We need a tool changer for big handling and welding robots. Our customers run several grippers and weld guns per robot and lose a quarter of an hour every time a fitter swaps one. One half stays on the wrist, every tool gets the other half, and the robot swaps them itself from a parking stand. Plan on 300 pairs a year.

Both outer faces follow ISO 9409-1-125-6-M10. A tool with its part weighs up to 300 kg. Allow for 4.5 kN of pull, 1,400 Nm of bending and 1,300 Nm of twist. The joined pair has to stay inside 300 x 300 mm, 100 mm from flange to flange, and under 16 kg. The tool must come back to within 0.05 mm each way. The robot may arrive 1 mm off to the side and stop 1 mm short. A tool parked the wrong way round must not go on. There's plant air at 4.5 to 6.5 bar on two G1/8 hoses to work it, and if that air fails the tool must not drop. Expect 300,000 changes, at -20 to 60 °C.

These have to pass through to the tool: ten air lines (G1/4), two vacuum lines (G3/4), four oil lines (G3/8, 80 bar, pressure off during a change, no spilling when apart) and nineteen signals at 24 V and 2 A through 19-pole M16 plugs. The robot controller also wants to know "locked", "unlocked" and "tool there" over one five-pin M12 cable at 24 V. We're a precision machine shop. At this number we can't pay for casting dies, and one fitter builds each unit with hand tools.

The designer's answer:

## What tries to pull the halves apart

Pull and bending are only part of the load. The oil lines push the halves apart too, and they can't sit on the axis because the lock is there. With the oil acting on a 12 mm bore, four lines at 80 bar give 4 x 113 mm² x 8 N/mm² = 3.6 kN. The valve springs add 0.4 kN, so 4.0 kN acts 117 mm off the axis.

The halves meet on steel faces 146 mm across, so they tilt about an edge 73 mm from the axis. Keeping them shut against the oil alone takes 4.0 x (117 + 73) / 73 = 10.4 kN of clamp.

The worst case adds bending, pull and oil about that edge: 1,400 + 4.5 kN x 0.073 m + 4.0 kN x 0.190 m = 2,490 Nm. Six locking points on a 53 mm radius share it by distance. The farthest, at 126 mm, takes 2,490,000 x 126 / 40,400 = 7.8 kN.

Twist goes to two pins about 87 mm from the axis: 1,300 / 0.175 = 7.4 kN each.

## Choices that the loads settle

The piston and lock go in the wrist half, so parked tools need no air. A hexagonal boss on that half enters a ring on the tool. A cam pushes six rollers out of the boss and behind the ring.

| Choice | Taken | Alternative | Why it loses |
|---|---|---|---|
| Locking bodies | 16 mm rollers, 9 mm of line contact: about 2,300 MPa | 16 mm balls on the same flat seats | about 7,400 MPa; hardened steel dents from about 4,000 |
| Cylinder | 100 mm bore: 11.6 kN clamp at 4.5 bar | 80 mm bore | 7.6 kN, so the oil alone opens the faces |
| Holding without air | straight land in front of the wedge | wedge and spring only | greased rollers can push the cam back with 2 kN; the spring gives 0.2 kN |
| Oil seal | pressure acts on 12 mm | pressure acts on the 18 mm nose | needs 22 kN of clamp |
| Oil lines | all four in one block | two on each side of the axis | needs only 4 kN of clamp, but brings oil to a second side, beside air or contacts |

## The wedge, the land and the throw

Each side of the cam has three working stretches. A 20° slope throws the rollers out, a 2.5 mm straight land follows, and an 8° wedge clamps.

At 4.5 bar the piston and spring push with 7,854 mm² x 0.45 + 199 = 3.7 kN. With friction of 0.1, the wedge turns that into 3.7 / tan 13.7° = 15.3 kN outward. The ring's 45° seats and the window edges turn it into 15.3 / 1.32 = 11.6 kN of clamp.

In use the piston stalls on the rollers with 3 mm of travel left. The wedge therefore takes up 0.42 mm of wear or looseness, and 0.29 mm of tightness in the other direction.

If the air fails, a heavy load can drive the cam back about 2 mm. The rollers then rest on the straight land, where their push has no backward component. They still overlap the ring by 2.8 mm, and the tool sags 0.3 mm.

The lock spring gives 22 N/mm: 199 N locked and 487 N unlocked, at about 730 MPa. Unlock air acts on the ring area round the 45 mm rod. At 4.5 bar that is 2.8 kN, less the spring.

## Finding the tool, and refusing one turned round

The pins stand 39 mm out and the boss 26 mm, so the pins lead. A 9.5 mm tip enters an 18.4 mm bushing mouth, which accepts 4.4 mm of side error. Only a 5 mm land fits closely, so the pins can't wedge on the way in.

The pins aren't quite opposite each other. On a tool turned by half a turn they would need it 2.9 mm off centre. The boss allows 0.3 mm in the ring, so the tool stops.

## Faces that touch and faces that must not

The ring stands 0.2 mm proud of the tool body. Only hardened steel takes the clamp, and the service blocks keep a 0.2 mm gap. An air seal stands 0.8 mm out and is squeezed by 0.6 mm, 18% of its 3.3 mm height. This is why ledges, flanges and blocks are held to 0.01 to 0.03 mm.

Services sit in blocks on the four sides. Each block can be replaced without taking the lock apart. On the oil side the ledge runs 8 mm further out. Without that, the block would tip about an edge 5 mm from its screws and load each with 5.4 kN; now it is 1.5 kN.

Both oil valves have flat faces and close by spring. The tool's sprung sleeve seals on the wrist's nipple before either valve opens.

## Pieces, cut from stock

| Pieces | Material | Process and what it asks |
|---|---|---|
| Master and tool body, fluid blocks | aluminium 7075-T6 | milled, anodised; round inside corners, fits masked |
| Rear cover | aluminium 7075-T6 | turned, then milled; both registers in one chucking |
| Vacuum and air blocks, signal housings, sensor cover | aluminium 6061-T6 | milled and cross drilled; walls between passages |
| Boss, locking ring | 440C | turned, milled, hardened, ground; threads cut before hardening |
| Cam | 440C | milled, hardened, ground; flat slopes open to the wheel |
| Rollers, guide pins, bushings | 440C | turned, hardened, ground |
| Piston, valve parts, index sleeves | stainless 303 | turned; lead-ins for O-rings |
| Signal lids, roller springs | aluminium 5052-H32, stainless 301 | laser cut; the springs bent |
| Gaskets | NBR | laser cut from 1 mm sheet |
| Port and face seals | NBR | small compression moulds |
| Contact blocks, fixed contacts | PEEK, brass | turned and drilled |
| Lock spring, valve springs | spring steel, stainless 304 | coiled, ends ground |

Bought: screws, nuts, dowels, O-rings, a V-ring, PTFE guide band, ring magnet, two Hall switches, an inductive sensor, spring probes and connectors.

## Order of assembly

1. Press the bushings and dowel into the master body; fit the rod seal and airway plugs.
2. Slide in the sealed piston from behind, then screw in the Hall switches.
3. Load the sensor, rollers, cam and leaf springs into the boss. Screw the boss down from behind, then screw the cam to the rod.
4. Insert the lock spring and close the rear cover against it.
5. Solder the sensor leads and shut the sensor cover on its gasket.
6. Fit pins and ring to the tool body.
7. Add the service blocks over their sleeves, then cartridges, signal modules and seals.

The robot screws go in with the lock open, because locked rollers stand over their heads.

## Check against the brief

| Target | Verdict |
|---|---|
| 300 x 300 mm, 100 mm between flanges | met: 271 x 265 mm with connectors, 90.2 mm |
| 16 kg | 13 to 14 kg from volumes; to be weighed |
| Two ISO faces | sizes met; long tool screws to be agreed (below) |
| 4.5 kN and 1,400 Nm | open: 7.8 kN on the worst roller, carried by a 5 mm bar in front of its window, whose notch stress must be worked out before the test; the faces don't stay shut all round (below) |
| 1,300 Nm | met: 7.4 kN a pin, about 100 MPa in bending where it enters its seat, and 200 MPa on the aluminium there, which yields at about 450 |
| Within 0.05 mm each way | not shown: 0.025 mm each way at the pins when new, but only at nominal sizes; their fit tolerances aren't in the model yet. At 175 mm from the axis the same play allows 0.05 mm, and more further out, so the buyer must say where it counts; wear to be tested |
| 1 mm to the side, 1 mm short | met near the axis: 4.4 mm caught; about 6 kN draws in a 2.9 kN tool that hangs there; one with its weight over about 75 mm to the side tips, so its stand must hold it level |
| Wrong way round | met: 2.9 mm needed, 0.3 mm allowed |
| 4.5 to 6.5 bar | not shown: at 4.5 bar the piston locks with 3.7 kN and unlocks with 2.3 kN. Oil at full pressure then uses 10.4 of the 11.6 kN clamp and the six side air lines about 0.3 more, so a heavy tool lifts one edge. Friction of 0.12 leaves 10.1 kN, and the oil alone does it: measure the clamp, and grind the wedge flatter if it falls short, as the robot's bolts leave little room for a larger bore |
| Air failure | held on the land with 0.3 mm sag; to be tested |
| Air, vacuum, oil and signal lines | counts and threads met; 80 bar met in the thinnest valve wall, 43 MPa of about 200; contacts rated 3 A for 2 A, heat of all nineteen to be worked out; leakage and spilling to be tested |
| Three states on five pins | met: two supply wires and three signals |
| 300,000 changes, -20 to 60 °C | to be tested |
| 300 pairs a year, no casting dies, hand tools | no dies needed; seal mould cost, press forces and building time to be worked out |

Open before release:

- Bending of 1,400 Nm alone would need 19 kN to keep the faces shut all round, and the lock gives 16 kN at 6.5 bar. Beyond that one edge lifts, and the rollers and wedge hold the tool. The lift must be worked out against the air seals' 0.6 mm squeeze; if it's too much, the steel faces must grow, or the buyer allow less bending.
- The tool's M10 threads are in the steel ring, 24 to 35 mm below the tool face. The screws must be long, and must not come through the ring.
- The tool's service blocks reach up to 6 mm behind its flange face, so the tool plate must stay clear of them and of the oil hoses, which leave backwards. The buyer must say if the tools allow this and the long screws.
- Four countersunk M5 screws carry the whole air load on the rear cover, about 1.5 kN each. The cover is spring loaded and must be held while they are undone; the manual must say so.

design.py (build123d, millimetres) builds the pieces and their assembly, and ends with product, the parts list, where each made piece names the folder of its shop programs. Its other words: bodies: what moves as one, the first standing still; joins: how the copies of a body hold; joints: a tree, each at 0 in the pose drawn; after: joints that move first; loose: taken away before the rest moves; flexible: thin and springy; stops: copies that meet at the end of a range; followers: pushed along until they touch; springs: their two ends; order: each copy with the way it comes from, and how far; show: about six seconds of the product at work; stands: false if it is held, hung or bolted down; mounted: what a wall, door or bench holds; bends: pressed aside as the other moves; part_of: the larger machine; yearly: how many are made in a year; spec: the ratings, loads, sizes and flows of such a product; turn: leaves its place by turning; harnesses: wires and cables with their ends, holds and runs, cut to length; fills: oil, gas, sand, potting or vacuum in a vessel, not drawn; tolerances: datums, sizes and fits that matter, by piece. Part 1 of 2:

FILE: design.py
"""Pneumatic robot tool changer: master and tool half, each with vacuum, air, fluid and signal module."""
from collections import namedtuple
from math import cos, radians, sin, sqrt, tan

from build123d import *


# Each half has the front of its body at z = 0, the body below it, and y upward.
UP, DOWN, LEFT, RIGHT, OUTWARD = (0, 0, 1), (0, 0, -1), (-1, 0, 0), (1, 0, 0), (0, 1, 0)
BELOW, ABOVE = (Align.CENTER, Align.CENTER, Align.MAX), (Align.CENTER, Align.CENTER, Align.MIN)
Tap = namedtuple("Tap", "d pitch core depth drilled")
Bore = namedtuple("Bore", "d depth")
Groove = namedtuple("Groove", "d top width")
Pocket = namedtuple("Pocket", "x y length width corner depth")
Spring = namedtuple("Spring", "wire outer active_coils free_length fitted_length")


def circle_of(d, angles, z=0):
    return [(d / 2 * cos(radians(a)), d / 2 * sin(radians(a)), z) for a in angles]


# What differs between the halves: thicknesses, and depths below the mating face
Half = namedtuple("Half", "index hand thick side_row vacuum_t vacuum_row pilot_rows signal_t signal_reach signal_row socket_row room_x")
MASTER = Half(0, 1, 55, 5.5, 54, 27, (42, 14), 45, 31, 5.5, 28, -5)
TOOL = Half(1, -1, 33, 10, 41, 23, (30, 14), 35, 36, 16, 21, 8)
HALVES = MASTER, TOOL
FLATS = range(30, 360, 60)
PLAY, TIGHT = 0.05, 0.05  # running and press fits, on the diameter
REAM_ROOM = 0.6

# Bodies
BODY_W, BODY_H, FACE_H = 160, 180, 159
RECESS = Bore(146, 11)
LEDGE_DEPTH, LEDGE_Y, LEDGE_PITCH, SIDE_PITCH = 15, 85, 25, 46
TOE_L, TOE_T, TOE_R, TOE_ROOM = 8, 16, 10, 122  # the lower ledge runs on under the fluid block to carry its thrust
LEDGE_X = [(k - 2.5) * LEDGE_PITCH for k in range(6)]
LEDGE_HOLES = [(x, y, -LEDGE_DEPTH) for y in (LEDGE_Y, -LEDGE_Y) for x in LEDGE_X]
SIDE_Y = [(k - 1.5) * SIDE_PITCH for k in range(4)]
LEDGE_TAP, SIDE_TAP = Tap(5, 0.8, 4.2, 13.5, 15), Tap(4, 0.7, 3.3, 7.7, 8.8)
SLEEVE_SEAT, SLEEVE_SOCKET, SLEEVE_L = Bore(8, 1.5), Bore(8, 3.5), 4.7
LABEL, LABEL_TURN = Pocket(-61, -61, 18, 28, 2.5, 0.4), 45
GUIDES = (-61.5, 62.5), (63, -60)  # not opposite each other: a tool that is turned round stops on the boss
DOWEL, DOWEL_SEAT, DOWEL_AT = Bore(6, 6), Bore(5.98, 6.5), (66, 0, -RECESS.depth)

# ISO 9409-1-125-6-M10 on both rear faces
ISO_CIRCLE, ISO_PILOT, ISO_PILOT_H, ISO_CLEAR = 125, 80, 6, 11
ISO_PIN, ISO_TAP, ISO_CLOSE = Bore(10, 11), Tap(10, 1.5, 8.5, 15, 15), 10.5
ROBOT_BOLTS = circle_of(ISO_CIRCLE, FLATS, -RECESS.depth)
ROBOT_PIN = circle_of(ISO_CIRCLE, [0], -MASTER.thick)
ISO_RIM_D, ISO_RIM_H, ISO_LEAD = 159.95, 2, 1
TOOL_FACE = -TOOL.thick - ISO_RIM_H
TOOL_BOLTS = circle_of(ISO_CIRCLE, FLATS, TOOL_FACE)  # they pass the tool body and screw into the steel ring
TOOL_PIN = circle_of(ISO_CIRCLE, [180], TOOL_FACE)  # in line with the robot's when docked

# ISO 228 ports, and the ISO 261 thread of the sensor receptacle
G18, G14 = Tap(9.73, 0.907, 8.8, 8.5, 13), Tap(13.16, 1.337, 11.8, 12.5, 19)
G38, G34 = Tap(16.66, 1.337, 15.25, 12.5, 16), Tap(26.44, 1.814, 24.5, 16.5, 32)
M16 = Tap(16, 1.5, 14.5, 13, 16)

# Cylinder
BORE_D, ROD_D, STROKE, OVERTRAVEL = 100, 45, 13, 3  # drawn locked; the overtravel takes up tolerances and wear
FLOAT = 0.4  # rod and piston clear the body: the boss guides the cam, a PTFE band the piston
FLOOR_Z, PISTON_T, PISTON_RIM, PISTON_HUB_D = -18, 13, 9, 56
PISTON_Z = FLOOR_Z - OVERTRAVEL
MAGNET_OD, MAGNET_ID, MAGNET_T, MAGNET_STEP = 99, 89, 2, 2.5
BAND_GROOVE, PISTON_GROOVE, ROD_GROOVE = Groove(96.9, -3.5, 2.5), Groove(95.7, -7, 3.3), Groove(49.2, -12.9, 3.2)
SPANNER_HOLES, SPANNER_HOLE = circle_of(70, (0, 180), -MAGNET_STEP - PISTON_RIM), Bore(5, 5)  # hold the piston against the cam screw
COVER_AF, COVER_R, COVER_DEPTH, COVER_T = 111, 6.5, 4, 3.8  # a hexagon between the robot's bolts, less two corners
COVER_REGISTER, COVER_GLAND, BORE_LEAD = Bore(102, 4), Bore(106, 1.15), 2.7  # a 20 degree cone leads the seal into the bore
COVER_Z = COVER_DEPTH - MASTER.thick
COVER_X = COVER_AF / 2 - COVER_R
COVER_CIRCLE, COVER_TAP, COVER_SCREW_HEAD = 2 * COVER_X / cos(radians(30)), Tap(5, 0.8, 4.2, 10, 12), 11.2
COVER_SCREWS = circle_of(COVER_CIRCLE, (60, 120, 240, 300), COVER_Z)
COVER_Y = (COVER_CIRCLE / 2 - COVER_X) * tan(radians(60))
COVER_CORNERS = [(s * p[0], s * p[1]) for s in (1, -1) for p in ((COVER_X, COVER_Y), *COVER_SCREWS[:2], (-COVER_X, COVER_Y))]
LOCK_SPRING = Spring(4, 36, 3.5, 49, 40)
PISTON_WELL, COVER_WELL = Bore(37, 16.5), Bore(37, 10.5)
SPRING_Z = COVER_Z + COVER_REGISTER.depth - COVER_WELL.depth
CAM_TAP = Tap(10, 1.5, 8.5, 14.5, 17)
AIRWAY_D, AIRWAY_Y, AIRWAY_Z, AIRWAY_L = 4, 16, -46.7, 34  # the lock airway opens in the cone, clear of the seal
LOCK_PORT, UNLOCK_PORT = [(BODY_W / 2, y, AIRWAY_Z) for y in (-AIRWAY_Y, AIRWAY_Y)]
CROSS_AT, RISER_AT, RISER_L = (BODY_W / 2, AIRWAY_Y, -19.5), (68, AIRWAY_Y, -MASTER.thick), 37
PLUG_TAP = Tap(6, 1, 5, 8.5, 10.5)

# Lock
BOSS_AF, BOSS_D, BOSS_H, BOSS_CHAMFER, BOSS_ROOT = 104, 112, 26, 3, 0.5
FLANGE_D, FLANGE_LEAD = RECESS.d - PLAY, 0.8
CAVITY_AF, CAVITY_R, BOLT_SLOT = 80, 8, 17
FLANGE_CIRCLE, FLANGE_TAP = 130, Tap(6, 1, 5, 7.5, 9)  # blind, in the backs of boss and ring
BOSS_SCREWS, BOSS_HEAD = circle_of(FLANGE_CIRCLE, [*range(45, 136, 30), *range(225, 316, 30)], -RECESS.depth), Bore(11, 15)
ROLLER_D, ROLLER_L, ROLLER_Z, WAIST, WAIST_R = 16, 30, 13, Groove(7, 2.5, 5), 1.5
WINDOW_PLAY, LIP_T, LIP_H = 0.2, 1.2, 0.3  # the lips keep the rollers captive, and clear them at full overtravel
WINDOW_Z = ROLLER_Z - WINDOW_PLAY / 3  # locked rollers bear on the front edges of their windows
WINDOW = ROLLER_L + 2 * WINDOW_PLAY, ROLLER_D + WINDOW_PLAY, 7.2  # behind the lip only the ground flats carry
CAM_AF, CAM_R, CAM_Z, CAM_BASE = CAVITY_AF - 2 * PLAY, 10, 3, 5.5  # the base runs in the boss and takes the side load
CAM_WEDGE, CAM_LAND, CAM_NOSE, CAM_EDGE = 6, 2.5, 3.2, 0.8  # no load can drive the straight land back when the air fails
LOCK_ANGLE, THROW_ANGLE = 8, 20  # the wedge clamps from 0.29 tight to 0.42 loose
CAM_RAMPS = (CAM_WEDGE, LOCK_ANGLE), (CAM_LAND, 0), (CAM_NOSE, THROW_ANGLE), (CAM_EDGE, 45)
CAM_T = CAM_BASE + CAM_WEDGE + CAM_LAND + CAM_NOSE + CAM_EDGE
CAM_SCREW_HEAD, CAM_HOLE = 22.4, 10.5
ROLLER_R = CAM_AF / 2 - (ROLLER_Z - CAM_Z - CAM_BASE) * tan(radians(LOCK_ANGLE)) + ROLLER_D / 2 / cos(radians(LOCK_ANGLE))
LIP_R = BOSS_AF / 2 - LIP_T - sqrt((ROLLER_D / 2) ** 2 - (WINDOW_Z + ROLLER_D / 2 - LIP_H - ROLLER_Z) ** 2)
LEAF_T, LEAF_W, LEAF_HEEL, FOOT_R = 0.3, 8, 2.5, 42.75  # a tapered finger in each waist returns its roller
FINGER_TIP, FINGER_L, FINGER_R, FINGER_LEAN, FINGER_PRELOAD = 1.6, 25, 1.2, 9, 17
FINGER_SLOTS, FINGER_SLOT, FINGER_SLOT_L = circle_of(96, FLATS, -RECESS.depth), Bore(5, 16.2), 10
LEAF_SCREWS, LEAF_TAP, LEAF_ROOM = circle_of(2 * FOOT_R, FLATS, -RECESS.depth), Tap(2.5, 0.45, 2.05, 5.5, 6.5), Bore(13, 3.3)
FINGER_X = (ROLLER_R - FOOT_R + (WAIST.d / 2 - FINGER_R) / cos(radians(FINGER_LEAN))
            - (ROLLER_Z + RECESS.depth - FINGER_R) * tan(radians(FINGER_LEAN)))
RING_AF, RING_R, RING_LEAD = 104.6, 20, 3
FACE_GAP = 0.2  # the ring stands proud, so that only the hardened faces meet
RING_SEAT = ROLLER_R + ROLLER_D / sqrt(2) - ROLLER_Z + FACE_GAP + RECESS.depth - RING_AF / 2  # 45 degrees, tangent to the locked rollers
RING_SCREWS, RING_HEAD = circle_of(FLANGE_CIRCLE, range(15, 360, 60), -RECESS.depth), Bore(11, 14)
BOSS_ROOM, BOSS_ROOM_R = Bore(BOSS_D + 0.8, 26.5), 2

# Guide pins and bushings
PIN_D, PIN_PLAY, PIN_L, PIN_LAND, PIN_NOSE_D, PIN_TIP_D, PIN_TIP_L = 16, 0.07, 39, 5, 13.5, 9.5, 3  # pressing closes a bushing by 0.02; a short land can't wedge
PIN_COLLAR, PIN_SEAT, PIN_ROOM = Bore(19, 2), Bore(16, 18), Bore(17, 41)
PIN_TAP, PIN_HEAD = Tap(6, 1, 5, 10, 13), Bore(11, 7)
BUSH_HEAD, BUSH_SEAT, BUSH_LEAD = Bore(23, 2), Bore(20, 18), 1.2

# Sensors: pockets in the master's outer side, placed by the body's y and z
SENSOR_COVER = Pocket(-13, -29, 58, 30, 4.5, 5)
SENSOR_WELLS = [Pocket(-29.5, -29, 21, 24, 4.5, 18), Pocket(-3, -29, 14, 26.5, 6.5, 21),
                Pocket(-16, -21.5, 32, 9, 4.3, 18)]
GASKET_T, GASKET_GAP = 1, 0.8  # free and squeezed
SENSOR_GLAND = SENSOR_COVER._replace(x=-17.75, length=48.5, depth=SENSOR_COVER.depth + GASKET_GAP)
SENSOR_SCREWS, SENSOR_SOCKET = [(-13, -29), (9, -20), (9, -38)], (-30, -29)
M3_TAP, M3_HEAD = Tap(3, 0.5, 2.5, 7.5, 9), Bore(6, 3.3)
# Each Hall switch is screwed in until it answers within 2.3 of its piston position: not short of the land, nor in empty overtravel
HALL_L, HALL_IN, HALL_TAP = 15, 6.3, Tap(5, 0.5, 4.5, 7.1, 7.9)
HALLS = [(SENSOR_WELLS[1].depth - BODY_W / 2, SENSOR_WELLS[1].x, PISTON_Z - MAGNET_STEP + MAGNET_T / 2 - s) for s in (0, STROKE)]
PRESENCE_AT, = circle_of(127, [120])
PRESENCE_L, PRESENCE_IN, PRESENCE_MOUTH, PRESENCE_TAP = 20, 20.5, Bore(10, 3), Tap(8, 1, 7, 13, 15)
PRESENCE_ROOM = Bore(16, 24)  # for its lock nut and a loop of its lead
LEAD_WAY, LEAD_GROOVE, LEAD_HOLE = [(-29.4, 53.6), (-65.2, -8.5)], Bore(3, 3.5), Bore(6, 8)  # covered by the flange and potted

# Modules: those on the ledges have their origin on the screw line
REACH, SEAM = 50.5, 0.2
LIP_Y, HEEL_Y = FACE_H / 2 + SEAM - LEDGE_Y, BODY_H / 2 + SEAM - LEDGE_Y
MODULE_SCREWS = [(LEDGE_X[k], 0, 0) for k in (0, 2, 3, 5)]
MODULE_SLEEVES = [(LEDGE_X[k], 0, -LEDGE_DEPTH) for k in (0, 5)]
CLEAR = {2.5: 2.7, 3: 3.4, 4: 4.5, 5: 5.5, 6: 6.6}
M4_HEAD, VACUUM_HEAD, FLUID_HEAD, SIDE_GRIP = Bore(8, 4.4), Bore(9, 7), Bore(9, 5.2), 6.5

VACUUM_PORTS, VACUUM_BORE = [(15, 24.5, 0), (59, 24.5, 0)], 18
VACUUM_SEATS, VACUUM_LIP = (Bore(36, 5), Bore(38, 5.5)), 2
PILOT_PORTS, PILOT_BORE = [(-70.5 + 17.5 * k, (34.5, 20)[k % 2], 0) for k in range(4)], 6
PILOT_SEAT, BEAD_H, BEAD_SUNK, RUBBER_GRIP = Bore(13, 2.5), 0.8, 0.3, 1.02
SEAL_FOOT, SEAL_FOOT_H = 0.8, 1.3  # a port seal's foot snaps into an undercut of its seat

AIR_W, AIR_H, AIR_T, AIR_ROW, AIR_SCREW_L = 39, 148, 32, 21, 40
AIR_PORTS = [(x, s * y, 0) for s in (1, -1) for x, y in ((21, 12), (16, 34.5), (21, 60))]
AIR_BORE, AIR_SEAT = 10, Bore(20, 2.5)
AIR_TAP, AIR_HEAD = G14._replace(drilled=25), Bore(M4_HEAD.d, AIR_W + SIDE_GRIP - AIR_SCREW_L)

FLUID_T, RIB_T, RIB_Y, RIB_W, APRON_Y, FLUID_PITCH = 31, 40, 27, 26, 25, 40
COUPLINGS = [((k - 1.5) * FLUID_PITCH, 32, 0) for k in range(4)]
SCALLOP = Bore(42, 9.5)
CARTRIDGE_SEATS = [(x, y, -SCALLOP.depth) for x, y, _ in COUPLINGS]
FLUID_PORTS = [(x, RIB_Y, -RIB_T) for x, _, _ in COUPLINGS]
CARTRIDGE_AF, CARTRIDGE_HEX_D, CARTRIDGE_HEX_H, CARTRIDGE_D = 30, 33, 7, 36
NOSE_D, NOSE_H, VALVE_D = 18, 7, 9
# Inside the flat-face couplings: the tool's sprung sleeve seals on the face of the master's nipple, up to 0.5 off centre
CARTRIDGE_TAP, CARTRIDGE_GLAND = Tap(27, 1.5, 25.5, 14.8, 17.2), Bore(32.4, 1.5)
CARTRIDGE_L, THREAD_END, RELIEF = 26.5, -22, Groove(24.8, -SCALLOP.depth, 3)
GALLERY = Bore(18, 18.2)  # the floor round it keeps the pressed spider from backing out
CHAMBER_D, THROAT_D, SPIDER, SPIDER_HOLE = 19.6, 14, Bore(21, 3), 3.2
SPIDER_Z, STEM_FOOT_Z = SPIDER.depth - CARTRIDGE_L, -21
VALVE_HEAD, VALVE_LAND, STEM_D, STEM_HEAD_D = 3, 2.5, 4, 7
SLIDER_BORE = 12  # the oil parts the halves on this diameter only; the face seal lies within it, so pressure keeps it shut
SLIDER_WALL, SLIDER_STOP, SLIDER_COLLAR, SLIDER_TAIL = 3.2, 1.5, 2.7, Bore(14.5, 13.6)
FACE_GROOVE, FACE_GROOVE_W, FACE_BEAD = Bore(11.8, 1.5), 1.5, 0.3
STEM_NECK_Z, STEM_PORT_Z, STEM_BARREL_Z, STEM_PORT, STEM_BORE = -4.2, -7.2, -9, 3, Bore(6, 21)
VALVE_GROOVE, STEM_GROOVE = Groove(7.4, -1.1, 1.3), Groove(5.4, NOSE_H - 1.1, 1.3)
SLIDER_GROOVE, FOOT_GROOVE = Groove(9.5, -10.2, 2), Groove(18.6, -22, 2)
POPPET_D, POPPET_HEAD, POPPET_L, HUB_D, HUB_H = 11, 5, 19, 7.5, 9.5
GUIDE_HOLES = circle_of(14, FLATS, -SPIDER.depth)
SOCKET_SPRING = Spring(1.6, 18.6, 3.5, 31, -STEM_FOOT_Z - SLIDER_COLLAR)
PLUG_SPRING = Spring(1, 10.5, 6, 28, -POPPET_HEAD - SPIDER_Z)

# Signal modules have their origin on the axis of the contacts
SIGNAL_IN, SIGNAL_H, SIGNAL_SCREW_L = 21, 60, 50
SIGNAL_GRIP = SIGNAL_SCREW_L - SIDE_GRIP
NOTCH_W, NOTCH_DEPTH, NOTCH_R = 12, 10.5, 4.5
SIGNAL_RECESSES = Bore(37, 5), Bore(38, 6)
CONTACTS = [(0, 0, 0), *circle_of(9.4, range(0, 360, 60)), *circle_of(18.4, range(15, 360, 30))]
BLOCK_D, BLOCK_Z, BLOCK_PROUD, PROBE_COLLAR, PIN_BLOCK_COLLAR = 25, -13, 5, Bore(31, 5), Bore(27, 2)
KEY_TAP, KEY_Z, KEY_X, KEY_L = Tap(3, 0.5, 2.5, 10, 11), -10.5, 11.3, 8  # a set screw in a keyway clocks and keeps each insulator
PROBE_D, PLUNGER_SUNK, PROBE_TRAVEL = 3, 1, 2
CONTACT_D, CONTACT_TIP_D, CONTACT_PROUD, TAIL_D, TAIL_L = 2, 1.6, 3.7, 1.2, 2.5  # solder tails
CONTACT_SHOULDER, CONTACT_NECK = Bore(2.6, 0.4), Groove(1.7, -2.5, 0.8)  # the plastic closes into the neck
WIRE_ROOM, LID = Pocket(0, 0, 42, 32, 5.5, None), Pocket(0, 0, 48, 50, 5.5, 2)
LID_SCREWS, LID_GAP = [(x, y) for x in (-16.5, 16.5) for y in (-20.5, 20.5)], 0.4
# The 19-pole receptacles are wired outside, put through the wall from within and held by a nut, so they never turn
SOCKET_THREAD, SOCKET_HOLE, SOCKET_FLANGE, SOCKET_TAIL = M16._replace(pitch=0.75), 16.25, Bore(21, 2), 6
SOCKET_GLAND, SOCKET_NUT_H = Bore(19.6, 1.15), 3
SOCKET_BAY = Pocket(TOOL.room_x + (WIRE_ROOM.length - 15) / 2, 0, 15, WIRE_ROOM.width, WIRE_ROOM.corner, 25)


def guides(half, z=0):
    return [(half.hand * x, y, z) for x, y in GUIDES]


def side_holes(half, side):
    """The module holes of a body: side 1 takes the air module, side -1 the signal module."""
    return [(side * half.hand * BODY_W / 2, y, -(half.signal_row if side < 0 < y else half.side_row)) for y in SIDE_Y]


def air_screws(half, x, rows=SIDE_Y):
    return [(half.hand * x, y, -half.side_row) for y in rows]


def air_outlets(half):
    return [(half.hand * AIR_W, y, -AIR_ROW) for _, y, _ in AIR_PORTS]


def top_outlets(half, ports, row):
    return [(half.hand * x, REACH, -row) for x, _, _ in ports]


def signal_screws(half, x):
    return [(half.hand * x, s * SIDE_PITCH / 2, -half.signal_row) for s in (1, -1)]


def signal_socket(half):
    return -half.hand * half.signal_reach, 0, -half.socket_row


def socket_wall(half):
    return half.signal_reach - abs(half.room_x) - WIRE_ROOM.length / 2


def key_mouth(half, x=SIGNAL_IN):
    return [(half.hand * x, 0, KEY_Z)]


def lid_screws(half):
    return [(half.room_x + x, y, LID.depth + GASKET_GAP - half.signal_t) for x, y in LID_SCREWS]


def foot_groove(seat):
    return Groove(seat.d + 2 * SEAL_FOOT, SEAL_FOOT_H - seat.depth, SEAL_FOOT_H)


def handed(half, points):
    return [(half.hand * x, y, z) for x, y, z in points]


def at_z(points, z):
    return [(p[0], p[1], z) for p in points]


# Features
def mouths(points, way=UP):
    return Locations(*[Plane(p, z_dir=way) for p in points])


def counterbore(d, depth):
    Cylinder(d / 2, depth, align=BELOW, mode=Mode.SUBTRACT)


def drill(d, depth):
    add(turned([(0, 0), (d, 0), (d, -depth), (0, -depth - d / 2 * tan(radians(20)))]), mode=Mode.SUBTRACT)


def ream(d, depth):
    counterbore(d, depth)
    drill(round(d) - 0.2, depth + REAM_ROOM)


def tap(thread):
    counterbore(thread.d, thread.depth)
    drill(thread.core, thread.drilled)


def flat_tap(thread):
    counterbore(thread.d, thread.depth)
    counterbore(thread.core, thread.drilled)


def seal_seat(seat):
    counterbore(*seat)
    groove(foot_groove(seat), 0)


def turned(profile):
    """A solid of revolution about z, from (diameter, z) corners."""
    with BuildPart() as part:
        with BuildSketch(Plane.XZ):
            Polygon(*[(d / 2, z) for d, z in profile], align=None)
        revolve(axis=Axis.Z)
    return part.part


def groove(size, from_d):
    low = size.top - size.width
    add(turned([(size.d, size.top), (from_d, size.top), (from_d, low), (size.d, low)]), mode=Mode.SUBTRACT)


def hexagon(across, corner=0, z=0):
    with BuildSketch(Plane.XY.offset(z)) as sketch:
        RegularPolygon(across / 2, 6, major_radius=False)
        if corner:
            fillet(sketch.vertices(), corner)
    return sketch.sketch


def slab(size, gap=0):
    with BuildPart() as part:
        with BuildSketch():
            RectangleRounded(size.length - gap, size.width - gap, size.corner - gap / 2)
        extrude(amount=-size.depth)
    return part.part


def cover_shape(gap=0, z=0):
    with BuildSketch(Plane.XY.offset(z)) as sketch:
        Polygon(*COVER_CORNERS, align=None)
        offset(amount=COVER_R - gap / 2)
    return sketch.sketch


# Bodies
def body_plate(half):
    with BuildPart() as part:
        Box(BODY_W, FACE_H, LEDGE_DEPTH, align=BELOW)
        with Locations((0, 0, -LEDGE_DEPTH)):
            Box(BODY_W, BODY_H, half.thick - LEDGE_DEPTH, align=BELOW)
        with BuildSketch(Plane((0, -BODY_H / 2, -LEDGE_DEPTH))):
            Rectangle(BODY_W, TOE_L, align=(Align.CENTER, Align.MAX))
            with Locations((-BODY_W / 2, -TOE_R), (BODY_W / 2, -TOE_R)):
                SlotCenterToCenter(2 * TOE_R, 2 * TOE_R, mode=Mode.SUBTRACT)
        extrude(amount=-TOE_T)
        counterbore(*RECESS)
        with Locations(Location((half.hand * LABEL.x, LABEL.y, 0), half.hand * LABEL_TURN)):
            add(slab(LABEL), mode=Mode.SUBTRACT)
        with mouths([DOWEL_AT]):
            ream(*DOWEL_SEAT)
        with mouths(LEDGE_HOLES):
            counterbore(*SLEEVE_SEAT)
            tap(LEDGE_TAP)
        for side in (1, -1):
            with mouths(side_holes(half, side), (side * half.hand, 0, 0)):
                counterbore(*SLEEVE_SEAT)
                tap(SIDE_TAP)
    return part.part


def make_master_body():
    with BuildPart() as part:
        add(body_plate(MASTER))
        counterbore(ROD_D + FLOAT, MASTER.thick)
        groove(ROD_GROOVE, 0)
        with mouths(LEAF_SCREWS):
            counterbore(*LEAF_ROOM)
        extrude(cover_shape(z=COVER_Z), -COVER_DEPTH, mode=Mode.SUBTRACT)
        mouth = COVER_Z + COVER_REGISTER.depth
        add(bar([(BORE_D, FLOOR_Z), (BORE_D, mouth + BORE_LEAD), (COVER_REGISTER.d, mouth), (COVER_REGISTER.d, COVER_Z)]), mode=Mode.SUBTRACT)
        with mouths([(0, 0, COVER_Z)], DOWN):
            counterbore(*COVER_GLAND)
        with mouths(COVER_SCREWS, DOWN):
            tap(COVER_TAP)
        with mouths(at_z(BOSS_SCREWS, -MASTER.thick), DOWN):
            counterbore(*BOSS_HEAD)
            counterbore(CLEAR[6], MASTER.thick)
        with mouths(ROBOT_BOLTS):
            counterbore(ISO_CLEAR, MASTER.thick)
        with mouths(ROBOT_PIN, DOWN):
            ream(*ISO_PIN)
        with mouths(guides(MASTER)):
            counterbore(*BUSH_HEAD)
            counterbore(*BUSH_SEAT)
            drill(*PIN_ROOM)
        with mouths([LOCK_PORT, UNLOCK_PORT], RIGHT):
            tap(G18)
        with mouths([LOCK_PORT, CROSS_AT], RIGHT):
            drill(AIRWAY_D, AIRWAY_L)
        with mouths([CROSS_AT], RIGHT):
            tap(PLUG_TAP)
        with mouths([RISER_AT], DOWN):
            drill(AIRWAY_D, RISER_L)
            tap(PLUG_TAP)
        for well in (SENSOR_COVER, SENSOR_GLAND, *SENSOR_WELLS):
            with Locations(Plane((-BODY_W / 2, well.x, well.y), x_dir=OUTWARD, z_dir=LEFT)):
                add(slab(well), mode=Mode.SUBTRACT)
        with mouths([(SENSOR_COVER.depth - BODY_W / 2, *p) for p in SENSOR_SCREWS], LEFT):
            tap(M3_TAP)
        with mouths(HALLS, LEFT):
            flat_tap(HALL_TAP)
        with BuildSketch(Plane.XY.offset(-RECESS.depth)):
            SlotCenterPoint((Vector(LEAD_WAY[0]) + LEAD_WAY[1]) / 2, LEAD_WAY[1], LEAD_GROOVE.d)
        extrude(amount=-LEAD_GROOVE.depth, mode=Mode.SUBTRACT)
        with mouths(at_z([PRESENCE_AT], -RECESS.depth)):
            counterbore(*PRESENCE_ROOM)
        with mouths(at_z(LEAD_WAY[1:], -RECESS.depth)):
            counterbore(*LEAD_HOLE)
    return part.part


def make_tool_body():
    with BuildPart() as part:
        add(body_plate(TOOL))
        counterbore(*BOSS_ROOM)
        fillet(part.edges(Select.LAST).sort_by(Axis.Z)[0], BOSS_ROOM_R)
        with Locations((0, 0, -TOOL.thick)):
            Cylinder(ISO_RIM_D / 2, ISO_RIM_H, align=BELOW)
        counterbore(ISO_PILOT, -TOOL_FACE)
        chamfer(part.edges(Select.LAST).sort_by(Axis.Z)[0], ISO_LEAD)
        with mouths(guides(TOOL)):
            counterbore(*PIN_COLLAR)
            counterbore(*PIN_SEAT)
        with mouths(guides(TOOL, -TOOL.thick), DOWN):
            counterbore(*PIN_HEAD)
            counterbore(CLEAR[6], TOOL.thick)
        with mouths(at_z(RING_SCREWS, TOOL_FACE), DOWN):
            counterbore(*RING_HEAD)
            counterbore(CLEAR[6], TOOL.thick)
        with mouths(TOOL_BOLTS, DOWN):
            counterbore(ISO_CLOSE, TOOL.thick)
        with mouths(TOOL_PIN, DOWN):
            ream(*ISO_PIN)
    return part.part


# Lock
def flange(proud=0):
    with BuildPart() as part:
        with Locations((0, 0, proud)):
            Cylinder(FLANGE_D / 2, RECESS.depth + proud, align=BELOW)
        chamfer(part.edges().sort_by(Axis.Z)[0], FLANGE_LEAD)
    return part.part


def make_boss():
    with BuildPart() as part:
        with BuildSketch():
            add(hexagon(BOSS_AF))
            Circle(BOSS_D / 2, mode=Mode.INTERSECT)
        extrude(amount=BOSS_H)
        chamfer(part.edges().group_by(Axis.Z)[-1], BOSS_CHAMFER)
        add(flange())
        fillet(part.faces().filter_by(Plane.XY).sort_by(Axis.Z)[1].inner_wires()[0].edges(), BOSS_ROOT)
        extrude(hexagon(CAVITY_AF, CAVITY_R), BOSS_H, both=True, mode=Mode.SUBTRACT)
        with BuildSketch():
            with PolarLocations((ISO_CIRCLE + BOLT_SLOT) / 2, 6, FLATS[0]):
                SlotCenterToCenter(BOLT_SLOT, BOLT_SLOT)
        extrude(amount=-RECESS.depth, mode=Mode.SUBTRACT)
        windows = [Plane((0, 0, WINDOW_Z), x_dir=(-y, x, 0), z_dir=(x, y, 0)) for x, y, _ in circle_of(2, FLATS)]
        with BuildSketch(*windows):
            RectangleRounded(*WINDOW)
        extrude(amount=BOSS_AF / 2 - LIP_T, mode=Mode.SUBTRACT)
        with BuildSketch(*windows):
            SlotOverall(ROLLER_L - 2 * LIP_H, ROLLER_D - 2 * LIP_H)
        extrude(amount=BOSS_D / 2, mode=Mode.SUBTRACT)
        with mouths(BOSS_SCREWS, DOWN):
            flat_tap(FLANGE_TAP)
        with BuildSketch(Plane.XY.offset(-RECESS.depth)):
            with Locations(*[Location(p[:2], a) for p, a in zip(FINGER_SLOTS, FLATS)]):
                SlotOverall(FINGER_SLOT_L, FINGER_SLOT.d, rotation=90)
        extrude(amount=FINGER_SLOT.depth, mode=Mode.SUBTRACT)
        with mouths(LEAF_SCREWS, DOWN):
            tap(LEAF_TAP)
        with mouths([DOWEL_AT], DOWN):
            ream(*DOWEL)
        with mouths([PRESENCE_AT]):
            counterbore(*PRESENCE_MOUTH)
            tap(PRESENCE_TAP)
    return part.part


def make_cam():
    with BuildPart() as part:
        extrude(hexagon(CAM_AF, CAM_R), CAM_BASE)
        for rise, angle in CAM_RAMPS:
            extrude(part.faces().sort_by(Axis.Z)[-1], rise, taper=angle)
        with Locations((0, 0, CAM_T)):
            CounterSinkHole(CAM_HOLE / 2, CAM_SCREW_HEAD / 2, counter_sink_angle=90)
    return part.part


def make_roller():
    with BuildPart() as part:
        with BuildSketch(Plane.XZ):
            SlotOverall(ROLLER_L, ROLLER_D, rotation=90)
            split(bisect_by=Plane.YZ)
        revolve(axis=Axis.Z)
        groove(WAIST, ROLLER_L)
        fillet(part.edges().filter_by(GeomType.CIRCLE).group_by(SortBy.RADIUS)[0], WAIST_R)
    return part.part


def make_roller_spring():
    with BuildPart() as part:
        with BuildLine(Plane.XZ) as foot:
            Line((-LEAF_HEEL, LEAF_T / 2), (FINGER_X, LEAF_T / 2))
            bend = CenterArc((FINGER_X, LEAF_T + FINGER_R), FINGER_R + LEAF_T / 2, -90, 90 - FINGER_LEAN)
        with BuildSketch(Plane.YZ.offset(-LEAF_HEEL)):
            Rectangle(LEAF_W, LEAF_T, align=(Align.CENTER, Align.MIN))
        sweep(path=foot.wire())
        with BuildSketch(Plane(bend @ 1, x_dir=bend % 1, z_dir=(bend % 1).cross(Vector(OUTWARD)))):
            Polygon((0, -LEAF_W / 2), (FINGER_L, -FINGER_TIP / 2), (FINGER_L, FINGER_TIP / 2), (0, LEAF_W / 2), align=None)
        extrude(amount=LEAF_T / 2, both=True)
        Hole(CLEAR[2.5] / 2)
    return part.part


def make_locking_ring():
    with BuildPart() as part:
        add(flange(FACE_GAP))
        extrude(hexagon(RING_AF, RING_R), RECESS.depth, both=True, mode=Mode.SUBTRACT)
        chamfer(part.faces().sort_by(Axis.Z)[0].inner_wires()[0].edges(), RING_SEAT)
        fillet(part.faces().sort_by(Axis.Z)[-1].inner_wires()[0].edges(), RING_LEAD)
        with mouths(at_z(TOOL_BOLTS, FACE_GAP)):
            tap(ISO_TAP)
        with mouths(RING_SCREWS, DOWN):
            flat_tap(FLANGE_TAP)
        with mouths([DOWEL_AT], DOWN):
            ream(*DOWEL)
    return part.part


def piston_outline():
    rim, seat = BORE_D - FLOAT, MAGNET_ID - 2 * PLAY
    top, front, back = CAM_Z - PISTON_Z, MAGNET_T - MAGNET_STEP, -MAGNET_STEP - PISTON_RIM
    return [(ROD_D - 1.6, top), (ROD_D, top - 2), (ROD_D, 0), (PISTON_HUB_D, 0), (PISTON_HUB_D, front), (seat, front), (seat, -MAGNET_STEP),
            (rim, -MAGNET_STEP), (rim, back + 0.4), (rim - 0.4, back), (PISTON_HUB_D, back), (PISTON_HUB_D, -PISTON_T)]


def bar(outline):
    """An outline from top to bottom, closed along the axis."""
    return turned([(0, outline[0][1]), *outline, (0, outline[-1][1])])


def make_piston():
    with BuildPart() as part:
        add(bar(piston_outline()))
        groove(BAND_GROOVE, BORE_D)
        groove(PISTON_GROOVE, BORE_D)
        with mouths(SPANNER_HOLES, DOWN):
            drill(*SPANNER_HOLE)
        with mouths([(0, 0, CAM_Z - PISTON_Z)]):
            tap(CAM_TAP)
        with mouths([(0, 0, -PISTON_T)], DOWN):
            counterbore(*PISTON_WELL)
    return part.part


def cover_outline():
    spigot, rim, pilot, end = COVER_REGISTER.d - 2 * PLAY, COVER_CIRCLE + 2 * COVER_R, ISO_PILOT - 0.02, -COVER_DEPTH - ISO_PILOT_H
    return [(spigot - 12, COVER_REGISTER.depth), (spigot, COVER_REGISTER.depth - 1.3), (spigot, 0), (rim, 0), (rim, -COVER_T),  # the bevel clears the lock airway
            (pilot, -COVER_T), (pilot, end + 0.5), (pilot - 1, end)]


def make_rear_cover():
    with BuildPart() as part:
        add(bar(cover_outline()))
        extrude(cover_shape(LID_GAP), MASTER.thick, both=True, mode=Mode.INTERSECT)
        with mouths([(0, 0, COVER_REGISTER.depth)]):
            counterbore(*COVER_WELL)
        with mouths(at_z(COVER_SCREWS, -COVER_T), DOWN):
            CounterSinkHole(CLEAR[COVER_TAP.d] / 2, COVER_SCREW_HEAD / 2, COVER_T, 90)
    return part.part


def bushing_outline():
    head, body, end = BUSH_HEAD.d - 0.2, BUSH_SEAT.d + TIGHT, 0.5 - BUSH_SEAT.depth
    return [(head, -0.1), (head, -BUSH_HEAD.depth), (body, -BUSH_HEAD.depth), (body, end + 1), (body - 0.8, end)]


def bushing_bore():
    (_, top), *_, (_, end) = bushing_outline()
    return [(PIN_D + 2 * BUSH_LEAD, top), (PIN_D, top - BUSH_LEAD), (PIN_D, end)]


def make_guide_bushing():
    with BuildPart() as part:
        add(bar(bushing_outline()))
        add(bar(bushing_bore()), mode=Mode.SUBTRACT)
    return part.part


def pin_outline():
    land, collar, shank, end = PIN_D - PIN_PLAY, PIN_COLLAR.d - 0.2, PIN_SEAT.d - 0.01, 0.5 - PIN_SEAT.depth
    return [(PIN_TIP_D, PIN_L), (PIN_NOSE_D, PIN_L - PIN_TIP_L), (land, PIN_LAND), (land, 0), (collar, 0),
            (collar, -PIN_COLLAR.depth), (shank, -PIN_COLLAR.depth), (shank, end + 1), (shank - 1, end)]


def make_guide_pin():
    with BuildPart() as part:
        add(bar(pin_outline()))
        with mouths([(0, 0, pin_outline()[-1][1])], DOWN):
            tap(PIN_TAP)
    return part.part


def on_sensor_cover(points):
    return [(y - SENSOR_COVER.x, SENSOR_COVER.y - z, 0) for y, z in points]


def make_sensor_cover():
    with BuildPart() as part:
        add(slab(SENSOR_COVER, LID_GAP))
        with mouths(on_sensor_cover(SENSOR_SCREWS)):
            counterbore(*M3_HEAD)
            counterbore(CLEAR[3], SENSOR_COVER.depth)
        with mouths(on_sensor_cover([SENSOR_SOCKET])):
            tap(M16)
    return part.part


SENSOR_GASKET_HOLES = [((p[0] - SENSOR_GLAND.x, 0), d) for p, d in ((SENSOR_SOCKET, M16.d + 0.5), (SENSOR_SCREWS[0], CLEAR[3]))]
LID_HOLES = [(p, CLEAR[3]) for p in LID_SCREWS]


def cut_sheet(size, thick, holes):
    with BuildPart() as part:
        add(slab(size._replace(depth=thick), LID_GAP))
        for at, d in holes:
            with Locations(at):
                Hole(d / 2)
    return part.part


def make_sensor_gasket():
    return cut_sheet(SENSOR_GLAND, GASKET_T, SENSOR_GASKET_HOLES)


# Modules
def sleeve_outline():
    d = SLEEVE_SEAT.d - PLAY
    return [(d - 0.6, SLEEVE_L), (d, SLEEVE_L - 0.3), (d, 0.3), (d - 0.6, 0)]


def make_index_sleeve():
    with BuildPart() as part:
        add(bar(sleeve_outline()))
        Hole(CLEAR[5] / 2)
    return part.part


def ledge_block(thick, head):
    with BuildPart() as part:
        with BuildSketch(Plane.YZ):
            Polygon((LIP_Y, 0), (LIP_Y, -LEDGE_DEPTH), (HEEL_Y, -LEDGE_DEPTH), (HEEL_Y, -thick), (REACH, -thick), (REACH, 0), align=None)
        extrude(amount=BODY_W / 2, both=True)
        with mouths(MODULE_SCREWS):
            counterbore(*head)
            counterbore(CLEAR[5], LEDGE_DEPTH)
        with mouths(MODULE_SLEEVES, DOWN):
            counterbore(*SLEEVE_SOCKET)
    return part.part


def vacuum_lines(half):
    """Each kind of passage: its mouths on the face, its bore, the depth of its port, and the port."""
    pilots = [(PILOT_PORTS[k::2], PILOT_BORE, row, G14._replace(drilled=REACH - PILOT_PORTS[k][1] + 4)) for k, row in enumerate(half.pilot_rows)]
    return [(VACUUM_PORTS, VACUUM_BORE, half.vacuum_row, G34), *pilots]


def vacuum_block(half):
    with BuildPart() as part:
        add(ledge_block(half.vacuum_t, VACUUM_HEAD))
        for ports, bore, row, port in vacuum_lines(half):
            with mouths(handed(half, ports)):
                drill(bore, row)
            with mouths(top_outlets(half, ports, row), OUTWARD):
                tap(port)
        with mouths(handed(half, VACUUM_PORTS)):
            counterbore(*VACUUM_SEATS[half.index])
    return part.part


def make_master_vacuum_block():
    with BuildPart() as part:
        add(vacuum_block(MASTER))
        with mouths(PILOT_PORTS):
            seal_seat(PILOT_SEAT)
    return part.part


def make_tool_vacuum_block():
    return vacuum_block(TOOL)


def air_block(half):
    with BuildPart() as part:
        with Locations((half.hand * AIR_W / 2, 0)):
            Box(AIR_W, AIR_H, AIR_T, align=BELOW)
        with mouths(handed(half, AIR_PORTS)):
            drill(AIR_BORE, AIR_ROW)
        with mouths(air_outlets(half), (half.hand, 0, 0)):
            tap(AIR_TAP)
        with mouths(air_screws(half, AIR_W), (half.hand, 0, 0)):
            counterbore(*AIR_HEAD)
            counterbore(CLEAR[4], AIR_W)
        with mouths(air_screws(half, 0, SIDE_Y[1:3]), (-half.hand, 0, 0)):
            counterbore(*SLEEVE_SOCKET)
    return part.part


def make_master_air_block():
    with BuildPart() as part:
        add(air_block(MASTER))
        with mouths(AIR_PORTS):
            seal_seat(AIR_SEAT)
    return part.part


def make_tool_air_block():
    return air_block(TOOL)


def port_seal(seat, bore):
    """A rubber ring with a bead that the other half squeezes; the sunk rim is its room to bulge."""
    (foot, instep, _), sunk = foot_groove(seat), -BEAD_SUNK
    return turned([(bore, -seat.depth), (foot, -seat.depth), (foot, instep), (seat.d, instep), (seat.d, sunk),
                   (bore + 5, sunk), (bore + 3.5, BEAD_H), (bore + 1.5, BEAD_H), (bore, sunk)])


def make_air_seal():
    return port_seal(AIR_SEAT, AIR_BORE)


def make_small_air_seal():
    return port_seal(PILOT_SEAT, PILOT_BORE)


def make_vacuum_seal():
    seat, recess = VACUUM_SEATS
    lip_d, moat = 31, 1
    with BuildPart() as part:
        with Locations((0, 0, -seat.depth)):
            Cylinder(seat.d * RUBBER_GRIP / 2, seat.depth + recess.depth + VACUUM_LIP, align=ABOVE)
        fillet(part.edges().sort_by(Axis.Z)[-1], VACUUM_LIP)
        with Locations((0, 0, recess.depth + VACUUM_LIP)):
            counterbore(lip_d, VACUUM_LIP)
        groove(Groove(lip_d - 2 * moat, recess.depth, moat), lip_d)
        Hole(VACUUM_BORE / 2)
    return part.part


def make_fluid_block():
    with BuildPart() as part:
        add(ledge_block(FLUID_T, FLUID_HEAD))
        with Locations((0, RIB_Y)):
            Box(BODY_W, RIB_W, RIB_T, align=BELOW)
        with Locations((0, (APRON_Y + REACH) / 2)):
            Box(BODY_W, REACH - APRON_Y, SCALLOP.depth, align=BELOW, mode=Mode.SUBTRACT)
        with BuildSketch(Plane((0, HEEL_Y + TOE_L - TOE_R, -LEDGE_DEPTH))):
            SlotCenterToCenter(TOE_ROOM, 2 * TOE_R)
        extrude(amount=-TOE_T, mode=Mode.SUBTRACT)
        with mouths(COUPLINGS):
            counterbore(*SCALLOP)
        with mouths(CARTRIDGE_SEATS):
            counterbore(*CARTRIDGE_GLAND)
            flat_tap(CARTRIDGE_TAP)
            counterbore(*GALLERY)
        with mouths(FLUID_PORTS, DOWN):
            tap(G38)
    return part.part


CARTRIDGE_OUTLINE = [(CARTRIDGE_HEX_D, 0), (CARTRIDGE_HEX_D, -CARTRIDGE_HEX_H), (CARTRIDGE_D, -CARTRIDGE_HEX_H), (CARTRIDGE_D, RELIEF.top),
                     (CARTRIDGE_TAP.d, RELIEF.top), (CARTRIDGE_TAP.d, THREAD_END + 1), (RELIEF.d, THREAD_END), (RELIEF.d, -CARTRIDGE_L)]
SOCKET_BORE = [(NOSE_D + 0.2, 0), (NOSE_D + 0.2, -SLIDER_STOP), (CHAMBER_D, -SLIDER_STOP), (CHAMBER_D, STEM_FOOT_Z),
               (SPIDER.d, STEM_FOOT_Z), (SPIDER.d, 0.8 - CARTRIDGE_L), (SPIDER.d + 0.8, -CARTRIDGE_L)]
PLUG_BORE = [(VALVE_D, 0), (VALVE_D, -VALVE_LAND), (THROAT_D, -VALVE_LAND - (THROAT_D - VALVE_D) / 2), (THROAT_D, -CARTRIDGE_HEX_H),
             (CHAMBER_D, -CARTRIDGE_HEX_H), (CHAMBER_D, SPIDER_Z), (SPIDER.d, SPIDER_Z), (SPIDER.d, -CARTRIDGE_L)]
SLIDER_OUTLINE = [(NOSE_D - 0.6, NOSE_H), (NOSE_D, NOSE_H - 0.5), (NOSE_D, -SLIDER_STOP), (CHAMBER_D - 0.2, -SLIDER_STOP),
                  (CHAMBER_D - 0.2, -SLIDER_COLLAR), (SLIDER_TAIL.d, -SLIDER_COLLAR), (SLIDER_TAIL.d, -SLIDER_TAIL.depth)]
SLIDER_INSIDE = [(STEM_HEAD_D + 0.7, NOSE_H), (STEM_HEAD_D, NOSE_H - 0.6), (STEM_HEAD_D, NOSE_H - SLIDER_WALL),  # a cone at each end leads an O-ring in
                 (SLIDER_BORE, NOSE_H - SLIDER_WALL), (SLIDER_BORE, 1 - SLIDER_TAIL.depth), (SLIDER_BORE + 0.8, -SLIDER_TAIL.depth)]
STEM_OUTLINE = [(STEM_HEAD_D - PLAY - 0.6, NOSE_H), (STEM_HEAD_D - PLAY, NOSE_H - 0.3), (STEM_HEAD_D - PLAY, NOSE_H - VALVE_HEAD),
                (STEM_D, NOSE_H - VALVE_HEAD), (STEM_D, STEM_NECK_Z), (VALVE_D, STEM_NECK_Z), (VALVE_D, STEM_BARREL_Z),
                (SLIDER_BORE - 0.5, STEM_BARREL_Z), (SLIDER_BORE - PLAY, STEM_BARREL_Z - 0.4), (SLIDER_BORE - PLAY, STEM_FOOT_Z),
                (SPIDER.d - 0.4, STEM_FOOT_Z), (SPIDER.d - PLAY, STEM_FOOT_Z - 0.3), (SPIDER.d - PLAY, FOOT_GROOVE.top),
                (SPIDER.d + TIGHT, FOOT_GROOVE.top - FOOT_GROOVE.width), (SPIDER.d + TIGHT, -CARTRIDGE_L)]
POPPET_OUTLINE = [(VALVE_D - PLAY - 0.6, 0), (VALVE_D - PLAY, -0.3), (VALVE_D - PLAY, -VALVE_HEAD), (POPPET_D - 1, -VALVE_HEAD),
                  (POPPET_D, -VALVE_HEAD - 0.5), (POPPET_D, -POPPET_HEAD), (STEM_D - 2 * PLAY, -POPPET_HEAD), (STEM_D - 2 * PLAY, -POPPET_L)]
GUIDE_OUTLINE = [(HUB_D, HUB_H), (HUB_D, 0), (SPIDER.d - 0.3, 0), (SPIDER.d + TIGHT, -0.4), (SPIDER.d + TIGHT, -SPIDER.depth)]


def cartridge(bore):
    with BuildPart() as part:
        add(bar(CARTRIDGE_OUTLINE))
        groove(RELIEF, CARTRIDGE_D)
        with BuildSketch():
            Circle(CARTRIDGE_D / 2)
            add(hexagon(CARTRIDGE_AF), mode=Mode.SUBTRACT)
        extrude(amount=-CARTRIDGE_HEX_H, mode=Mode.SUBTRACT)
        add(bar(bore), mode=Mode.SUBTRACT)
    return part.part


def make_coupler_body():
    return cartridge(SOCKET_BORE)


def make_nipple_body():
    return cartridge(PLUG_BORE)


def make_valve_sleeve():
    with BuildPart() as part:
        add(bar(SLIDER_OUTLINE))
        add(bar(SLIDER_INSIDE), mode=Mode.SUBTRACT)
        groove(Groove(FACE_GROOVE.d, NOSE_H, FACE_GROOVE.depth), FACE_GROOVE.d - 2 * FACE_GROOVE_W)
    return part.part


def make_face_seal():
    """A bead vulcanised into the sleeve's face. It seals before either valve moves."""
    outer, inner, floor = FACE_GROOVE.d, FACE_GROOVE.d - 2 * FACE_GROOVE_W, NOSE_H - FACE_GROOVE.depth
    return turned([(inner, floor), (outer, floor), (outer, floor + 0.8), (outer - 0.6, NOSE_H + FACE_BEAD),
                   (outer - 1.4, NOSE_H + FACE_BEAD), (inner, floor + 0.3)])


def make_valve_stem():
    with BuildPart() as part:
        add(bar(STEM_OUTLINE))
        for size in (STEM_GROOVE, SLIDER_GROOVE, FOOT_GROOVE):
            groove(size, CARTRIDGE_D)
        with mouths([(0, 0, -CARTRIDGE_L)], DOWN):
            counterbore(*STEM_BORE)
        for way in (RIGHT, OUTWARD):
            with mouths([(0, 0, STEM_PORT_Z)], way):
                Cylinder(STEM_PORT / 2, SLIDER_BORE, mode=Mode.SUBTRACT)
    return part.part


def make_poppet():
    with BuildPart() as part:
        add(bar(POPPET_OUTLINE))
        groove(VALVE_GROOVE, VALVE_D)
    return part.part


def make_poppet_guide():
    with BuildPart() as part:
        add(bar(GUIDE_OUTLINE))
        Hole(STEM_D / 2)
        with mouths(GUIDE_HOLES, DOWN):
            counterbore(SPIDER_HOLE, SPIDER.depth)
    return part.part


def signal_housing(half):
    with BuildPart() as part:
        with Locations((half.hand * (SIGNAL_IN - half.signal_reach) / 2, 0)):
            Box(SIGNAL_IN + half.signal_reach, SIGNAL_H, half.signal_t, align=BELOW)
        counterbore(*SIGNAL_RECESSES[half.index])
        counterbore(BLOCK_D, -BLOCK_Z)
        with Locations(Location((half.room_x, 0, -half.signal_t), (180, 0, 0))):
            add(slab(LID._replace(depth=LID.depth + GASKET_GAP)), mode=Mode.SUBTRACT)
            add(slab(WIRE_ROOM._replace(depth=half.signal_t + BLOCK_Z)), mode=Mode.SUBTRACT)
        with mouths(lid_screws(half), DOWN):
            tap(M3_TAP)
        with mouths([signal_socket(half)], (-half.hand, 0, 0)):
            counterbore(SOCKET_HOLE, socket_wall(half))
        with mouths(signal_screws(half, SIGNAL_IN), (half.hand, 0, 0)):
            counterbore(*SLEEVE_SOCKET)
            counterbore(CLEAR[4], SIGNAL_GRIP)
        with mouths(key_mouth(half), (half.hand, 0, 0)):
            tap(KEY_TAP)
    return part.part


def make_master_signal_housing():
    with BuildPart() as part:
        add(signal_housing(MASTER))
        with Locations(*[(SIGNAL_IN - SIGNAL_GRIP, s * (SIGNAL_H - NOTCH_W) / 2) for s in (1, -1)]):
            Box(MASTER.signal_reach, NOTCH_W, NOTCH_DEPTH, align=(Align.MAX, Align.CENTER, Align.MAX), mode=Mode.SUBTRACT)
        fillet(part.edges(Select.LAST).filter_by(Axis.X).group_by(Axis.Z)[0].sort_by(lambda e: abs(e.center().Y))[:2], NOTCH_R)
    return part.part


def make_tool_signal_housing():
    with BuildPart() as part:
        add(signal_housing(TOOL))
        Box(TOOL.signal_reach, SIGNAL_H, SIGNAL_RECESSES[1].depth, align=(Align.MIN, Align.CENTER, Align.MAX), mode=Mode.SUBTRACT)
        counterbore(PIN_BLOCK_COLLAR.d, SIGNAL_RECESSES[1].depth + PIN_BLOCK_COLLAR.depth)
        with Locations(Location((SOCKET_BAY.x, 0, -TOOL.signal_t), (180, 0, 0))):
            add(slab(SOCKET_BAY), mode=Mode.SUBTRACT)
        with mouths(signal_screws(TOOL, -TOOL.signal_reach), RIGHT):
            counterbore(M4_HEAD.d, TOOL.signal_reach + SIGNAL_IN - SIGNAL_GRIP)
    return part.part


def make_signal_lid():
    return cut_sheet(LID, LID.depth, LID_HOLES)


def make_lid_gasket():
    return cut_sheet(LID, GASKET_T, LID_HOLES)


def block_outline(collar, seat):
    """An insulator from its collar, which lies at z = seat, down through the housing. Its keyway is engaged before the tight band enters."""
    band, pilot = BLOCK_D + 0.08, BLOCK_D - 0.2
    return [(collar.d - 0.2, seat + collar.depth), (collar.d - 0.2, seat), (band, seat), (band, seat - 2.2), (pilot, seat - 2.7), (pilot, BLOCK_Z)]


V_RING_Z = PROBE_COLLAR.depth - SIGNAL_RECESSES[0].depth
PROBE_BLOCK_OUTLINE = [(BLOCK_D, BLOCK_PROUD), (BLOCK_D, V_RING_Z), *block_outline(PROBE_COLLAR, -SIGNAL_RECESSES[0].depth)]
PIN_BLOCK_OUTLINE = block_outline(PIN_BLOCK_COLLAR, -SIGNAL_RECESSES[1].depth - PIN_BLOCK_COLLAR.depth)
CONTACT_L = -BLOCK_Z - SIGNAL_RECESSES[1].depth
CONTACT_OUTLINE = [(CONTACT_TIP_D - 0.8, CONTACT_PROUD), (CONTACT_TIP_D, CONTACT_PROUD - 0.4), (CONTACT_TIP_D, 1),
                   CONTACT_SHOULDER, (CONTACT_SHOULDER.d, 0), (CONTACT_D + 0.06, 0), (CONTACT_D + 0.06, 0.6 - CONTACT_L),
                   (TAIL_D, -CONTACT_L), (TAIL_D, -CONTACT_L - TAIL_L)]


def insulator(half, outline, hole):
    with BuildPart() as part:
        add(bar(outline))
        with Locations(*CONTACTS):
            Hole(hole / 2)
        with BuildSketch(Plane.YZ.offset(half.hand * KEY_X)):
            SlotCenterPoint((0, BLOCK_Z), (0, KEY_Z), KEY_TAP.d)
        extrude(amount=half.hand * BLOCK_D, mode=Mode.SUBTRACT)
    return part.part


def make_master_insulator():
    return insulator(MASTER, PROBE_BLOCK_OUTLINE, PROBE_D)


def make_tool_insulator():
    return insulator(TOOL, PIN_BLOCK_OUTLINE, CONTACT_D)


def make_contact_pin():
    with BuildPart() as part:
        add(bar(CONTACT_OUTLINE))
        groove(CONTACT_NECK, CONTACT_SHOULDER.d)
    return part.part


def tube(outer, inner, length):
    return turned([(inner, 0), (outer, 0), (outer, length), (inner, length)])

def coil(spring):
    return tube(spring.outer, spring.outer - 2 * spring.wire, spring.fitted_length)


def make_lock_spring():
    return coil(LOCK_SPRING)


def make_sleeve_spring():
    return coil(SOCKET_SPRING)


def make_poppet_spring():
    return coil(PLUG_SPRING)


# Bought parts
def screw(head, d, length, key):
    """A socket screw from the outline of its head."""
    with BuildPart() as part:
        add(bar([*head, (d, 0.5 - length), (d - 1, -length)]))
        extrude(hexagon(key, z=head[0][1]), -0.6 * key, mode=Mode.SUBTRACT)
    return part.part


def cap_screw(d, length):
    head, key = {2.5: (4.5, 2), 3: (5.5, 2.5), 4: (7, 3), 5: (8.5, 4), 6: (10, 5)}[d]
    return screw([(0.9 * head, d), (head, 0.9 * d), (head, 0), (d, 0)], d, length, key)


def dowel_pin(d, length):
    return bar([(0.8 * d, length), (d, length - d / 10), (d, d / 10), (0.8 * d, 0)])


def o_ring(bore, cord):
    return Torus((bore + cord) / 2, cord / 2)


def nut(d, across, height, corner=0):
    with BuildPart() as part:
        extrude(hexagon(across, corner), height)
        Hole(d / 2)
    return part.part


def barrel_sensor(d, length):
    """A threaded sensor from its face up, with spanner flats at its tail."""
    with BuildPart() as part:
        Cylinder(d / 2, length, align=ABOVE)
        with Locations((0, d - 0.5, length), (0, 0.5 - d, length)):
            Box(d, d, 3, align=BELOW, mode=Mode.SUBTRACT)
    return part.part


def through_wall(half, nose):
    """The outline of a receptacle whose flange and O-ring lie inside the housing."""
    seat = -socket_wall(half)
    gland, back = seat - SOCKET_GLAND.depth, seat - SOCKET_FLANGE.depth
    return [*nose, (M16.d, gland), (SOCKET_GLAND.d, gland), (SOCKET_GLAND.d, seat), (SOCKET_FLANGE.d, seat), (SOCKET_FLANGE.d, back)]


def receptacle(outline, cup, pins, male=True):
    """A panel connector, with its pins or sockets in a cup at the front."""
    with BuildPart() as part:
        add(bar(outline))
        with Locations((0, 0, outline[0][1])):
            counterbore(*cup)
        with Locations(*at_z(pins, outline[0][1] - cup.depth)):
            if male:
                Cylinder(0.5, cup.depth - 1, align=ABOVE)
            else:
                counterbore(1, 4)
    return part.part
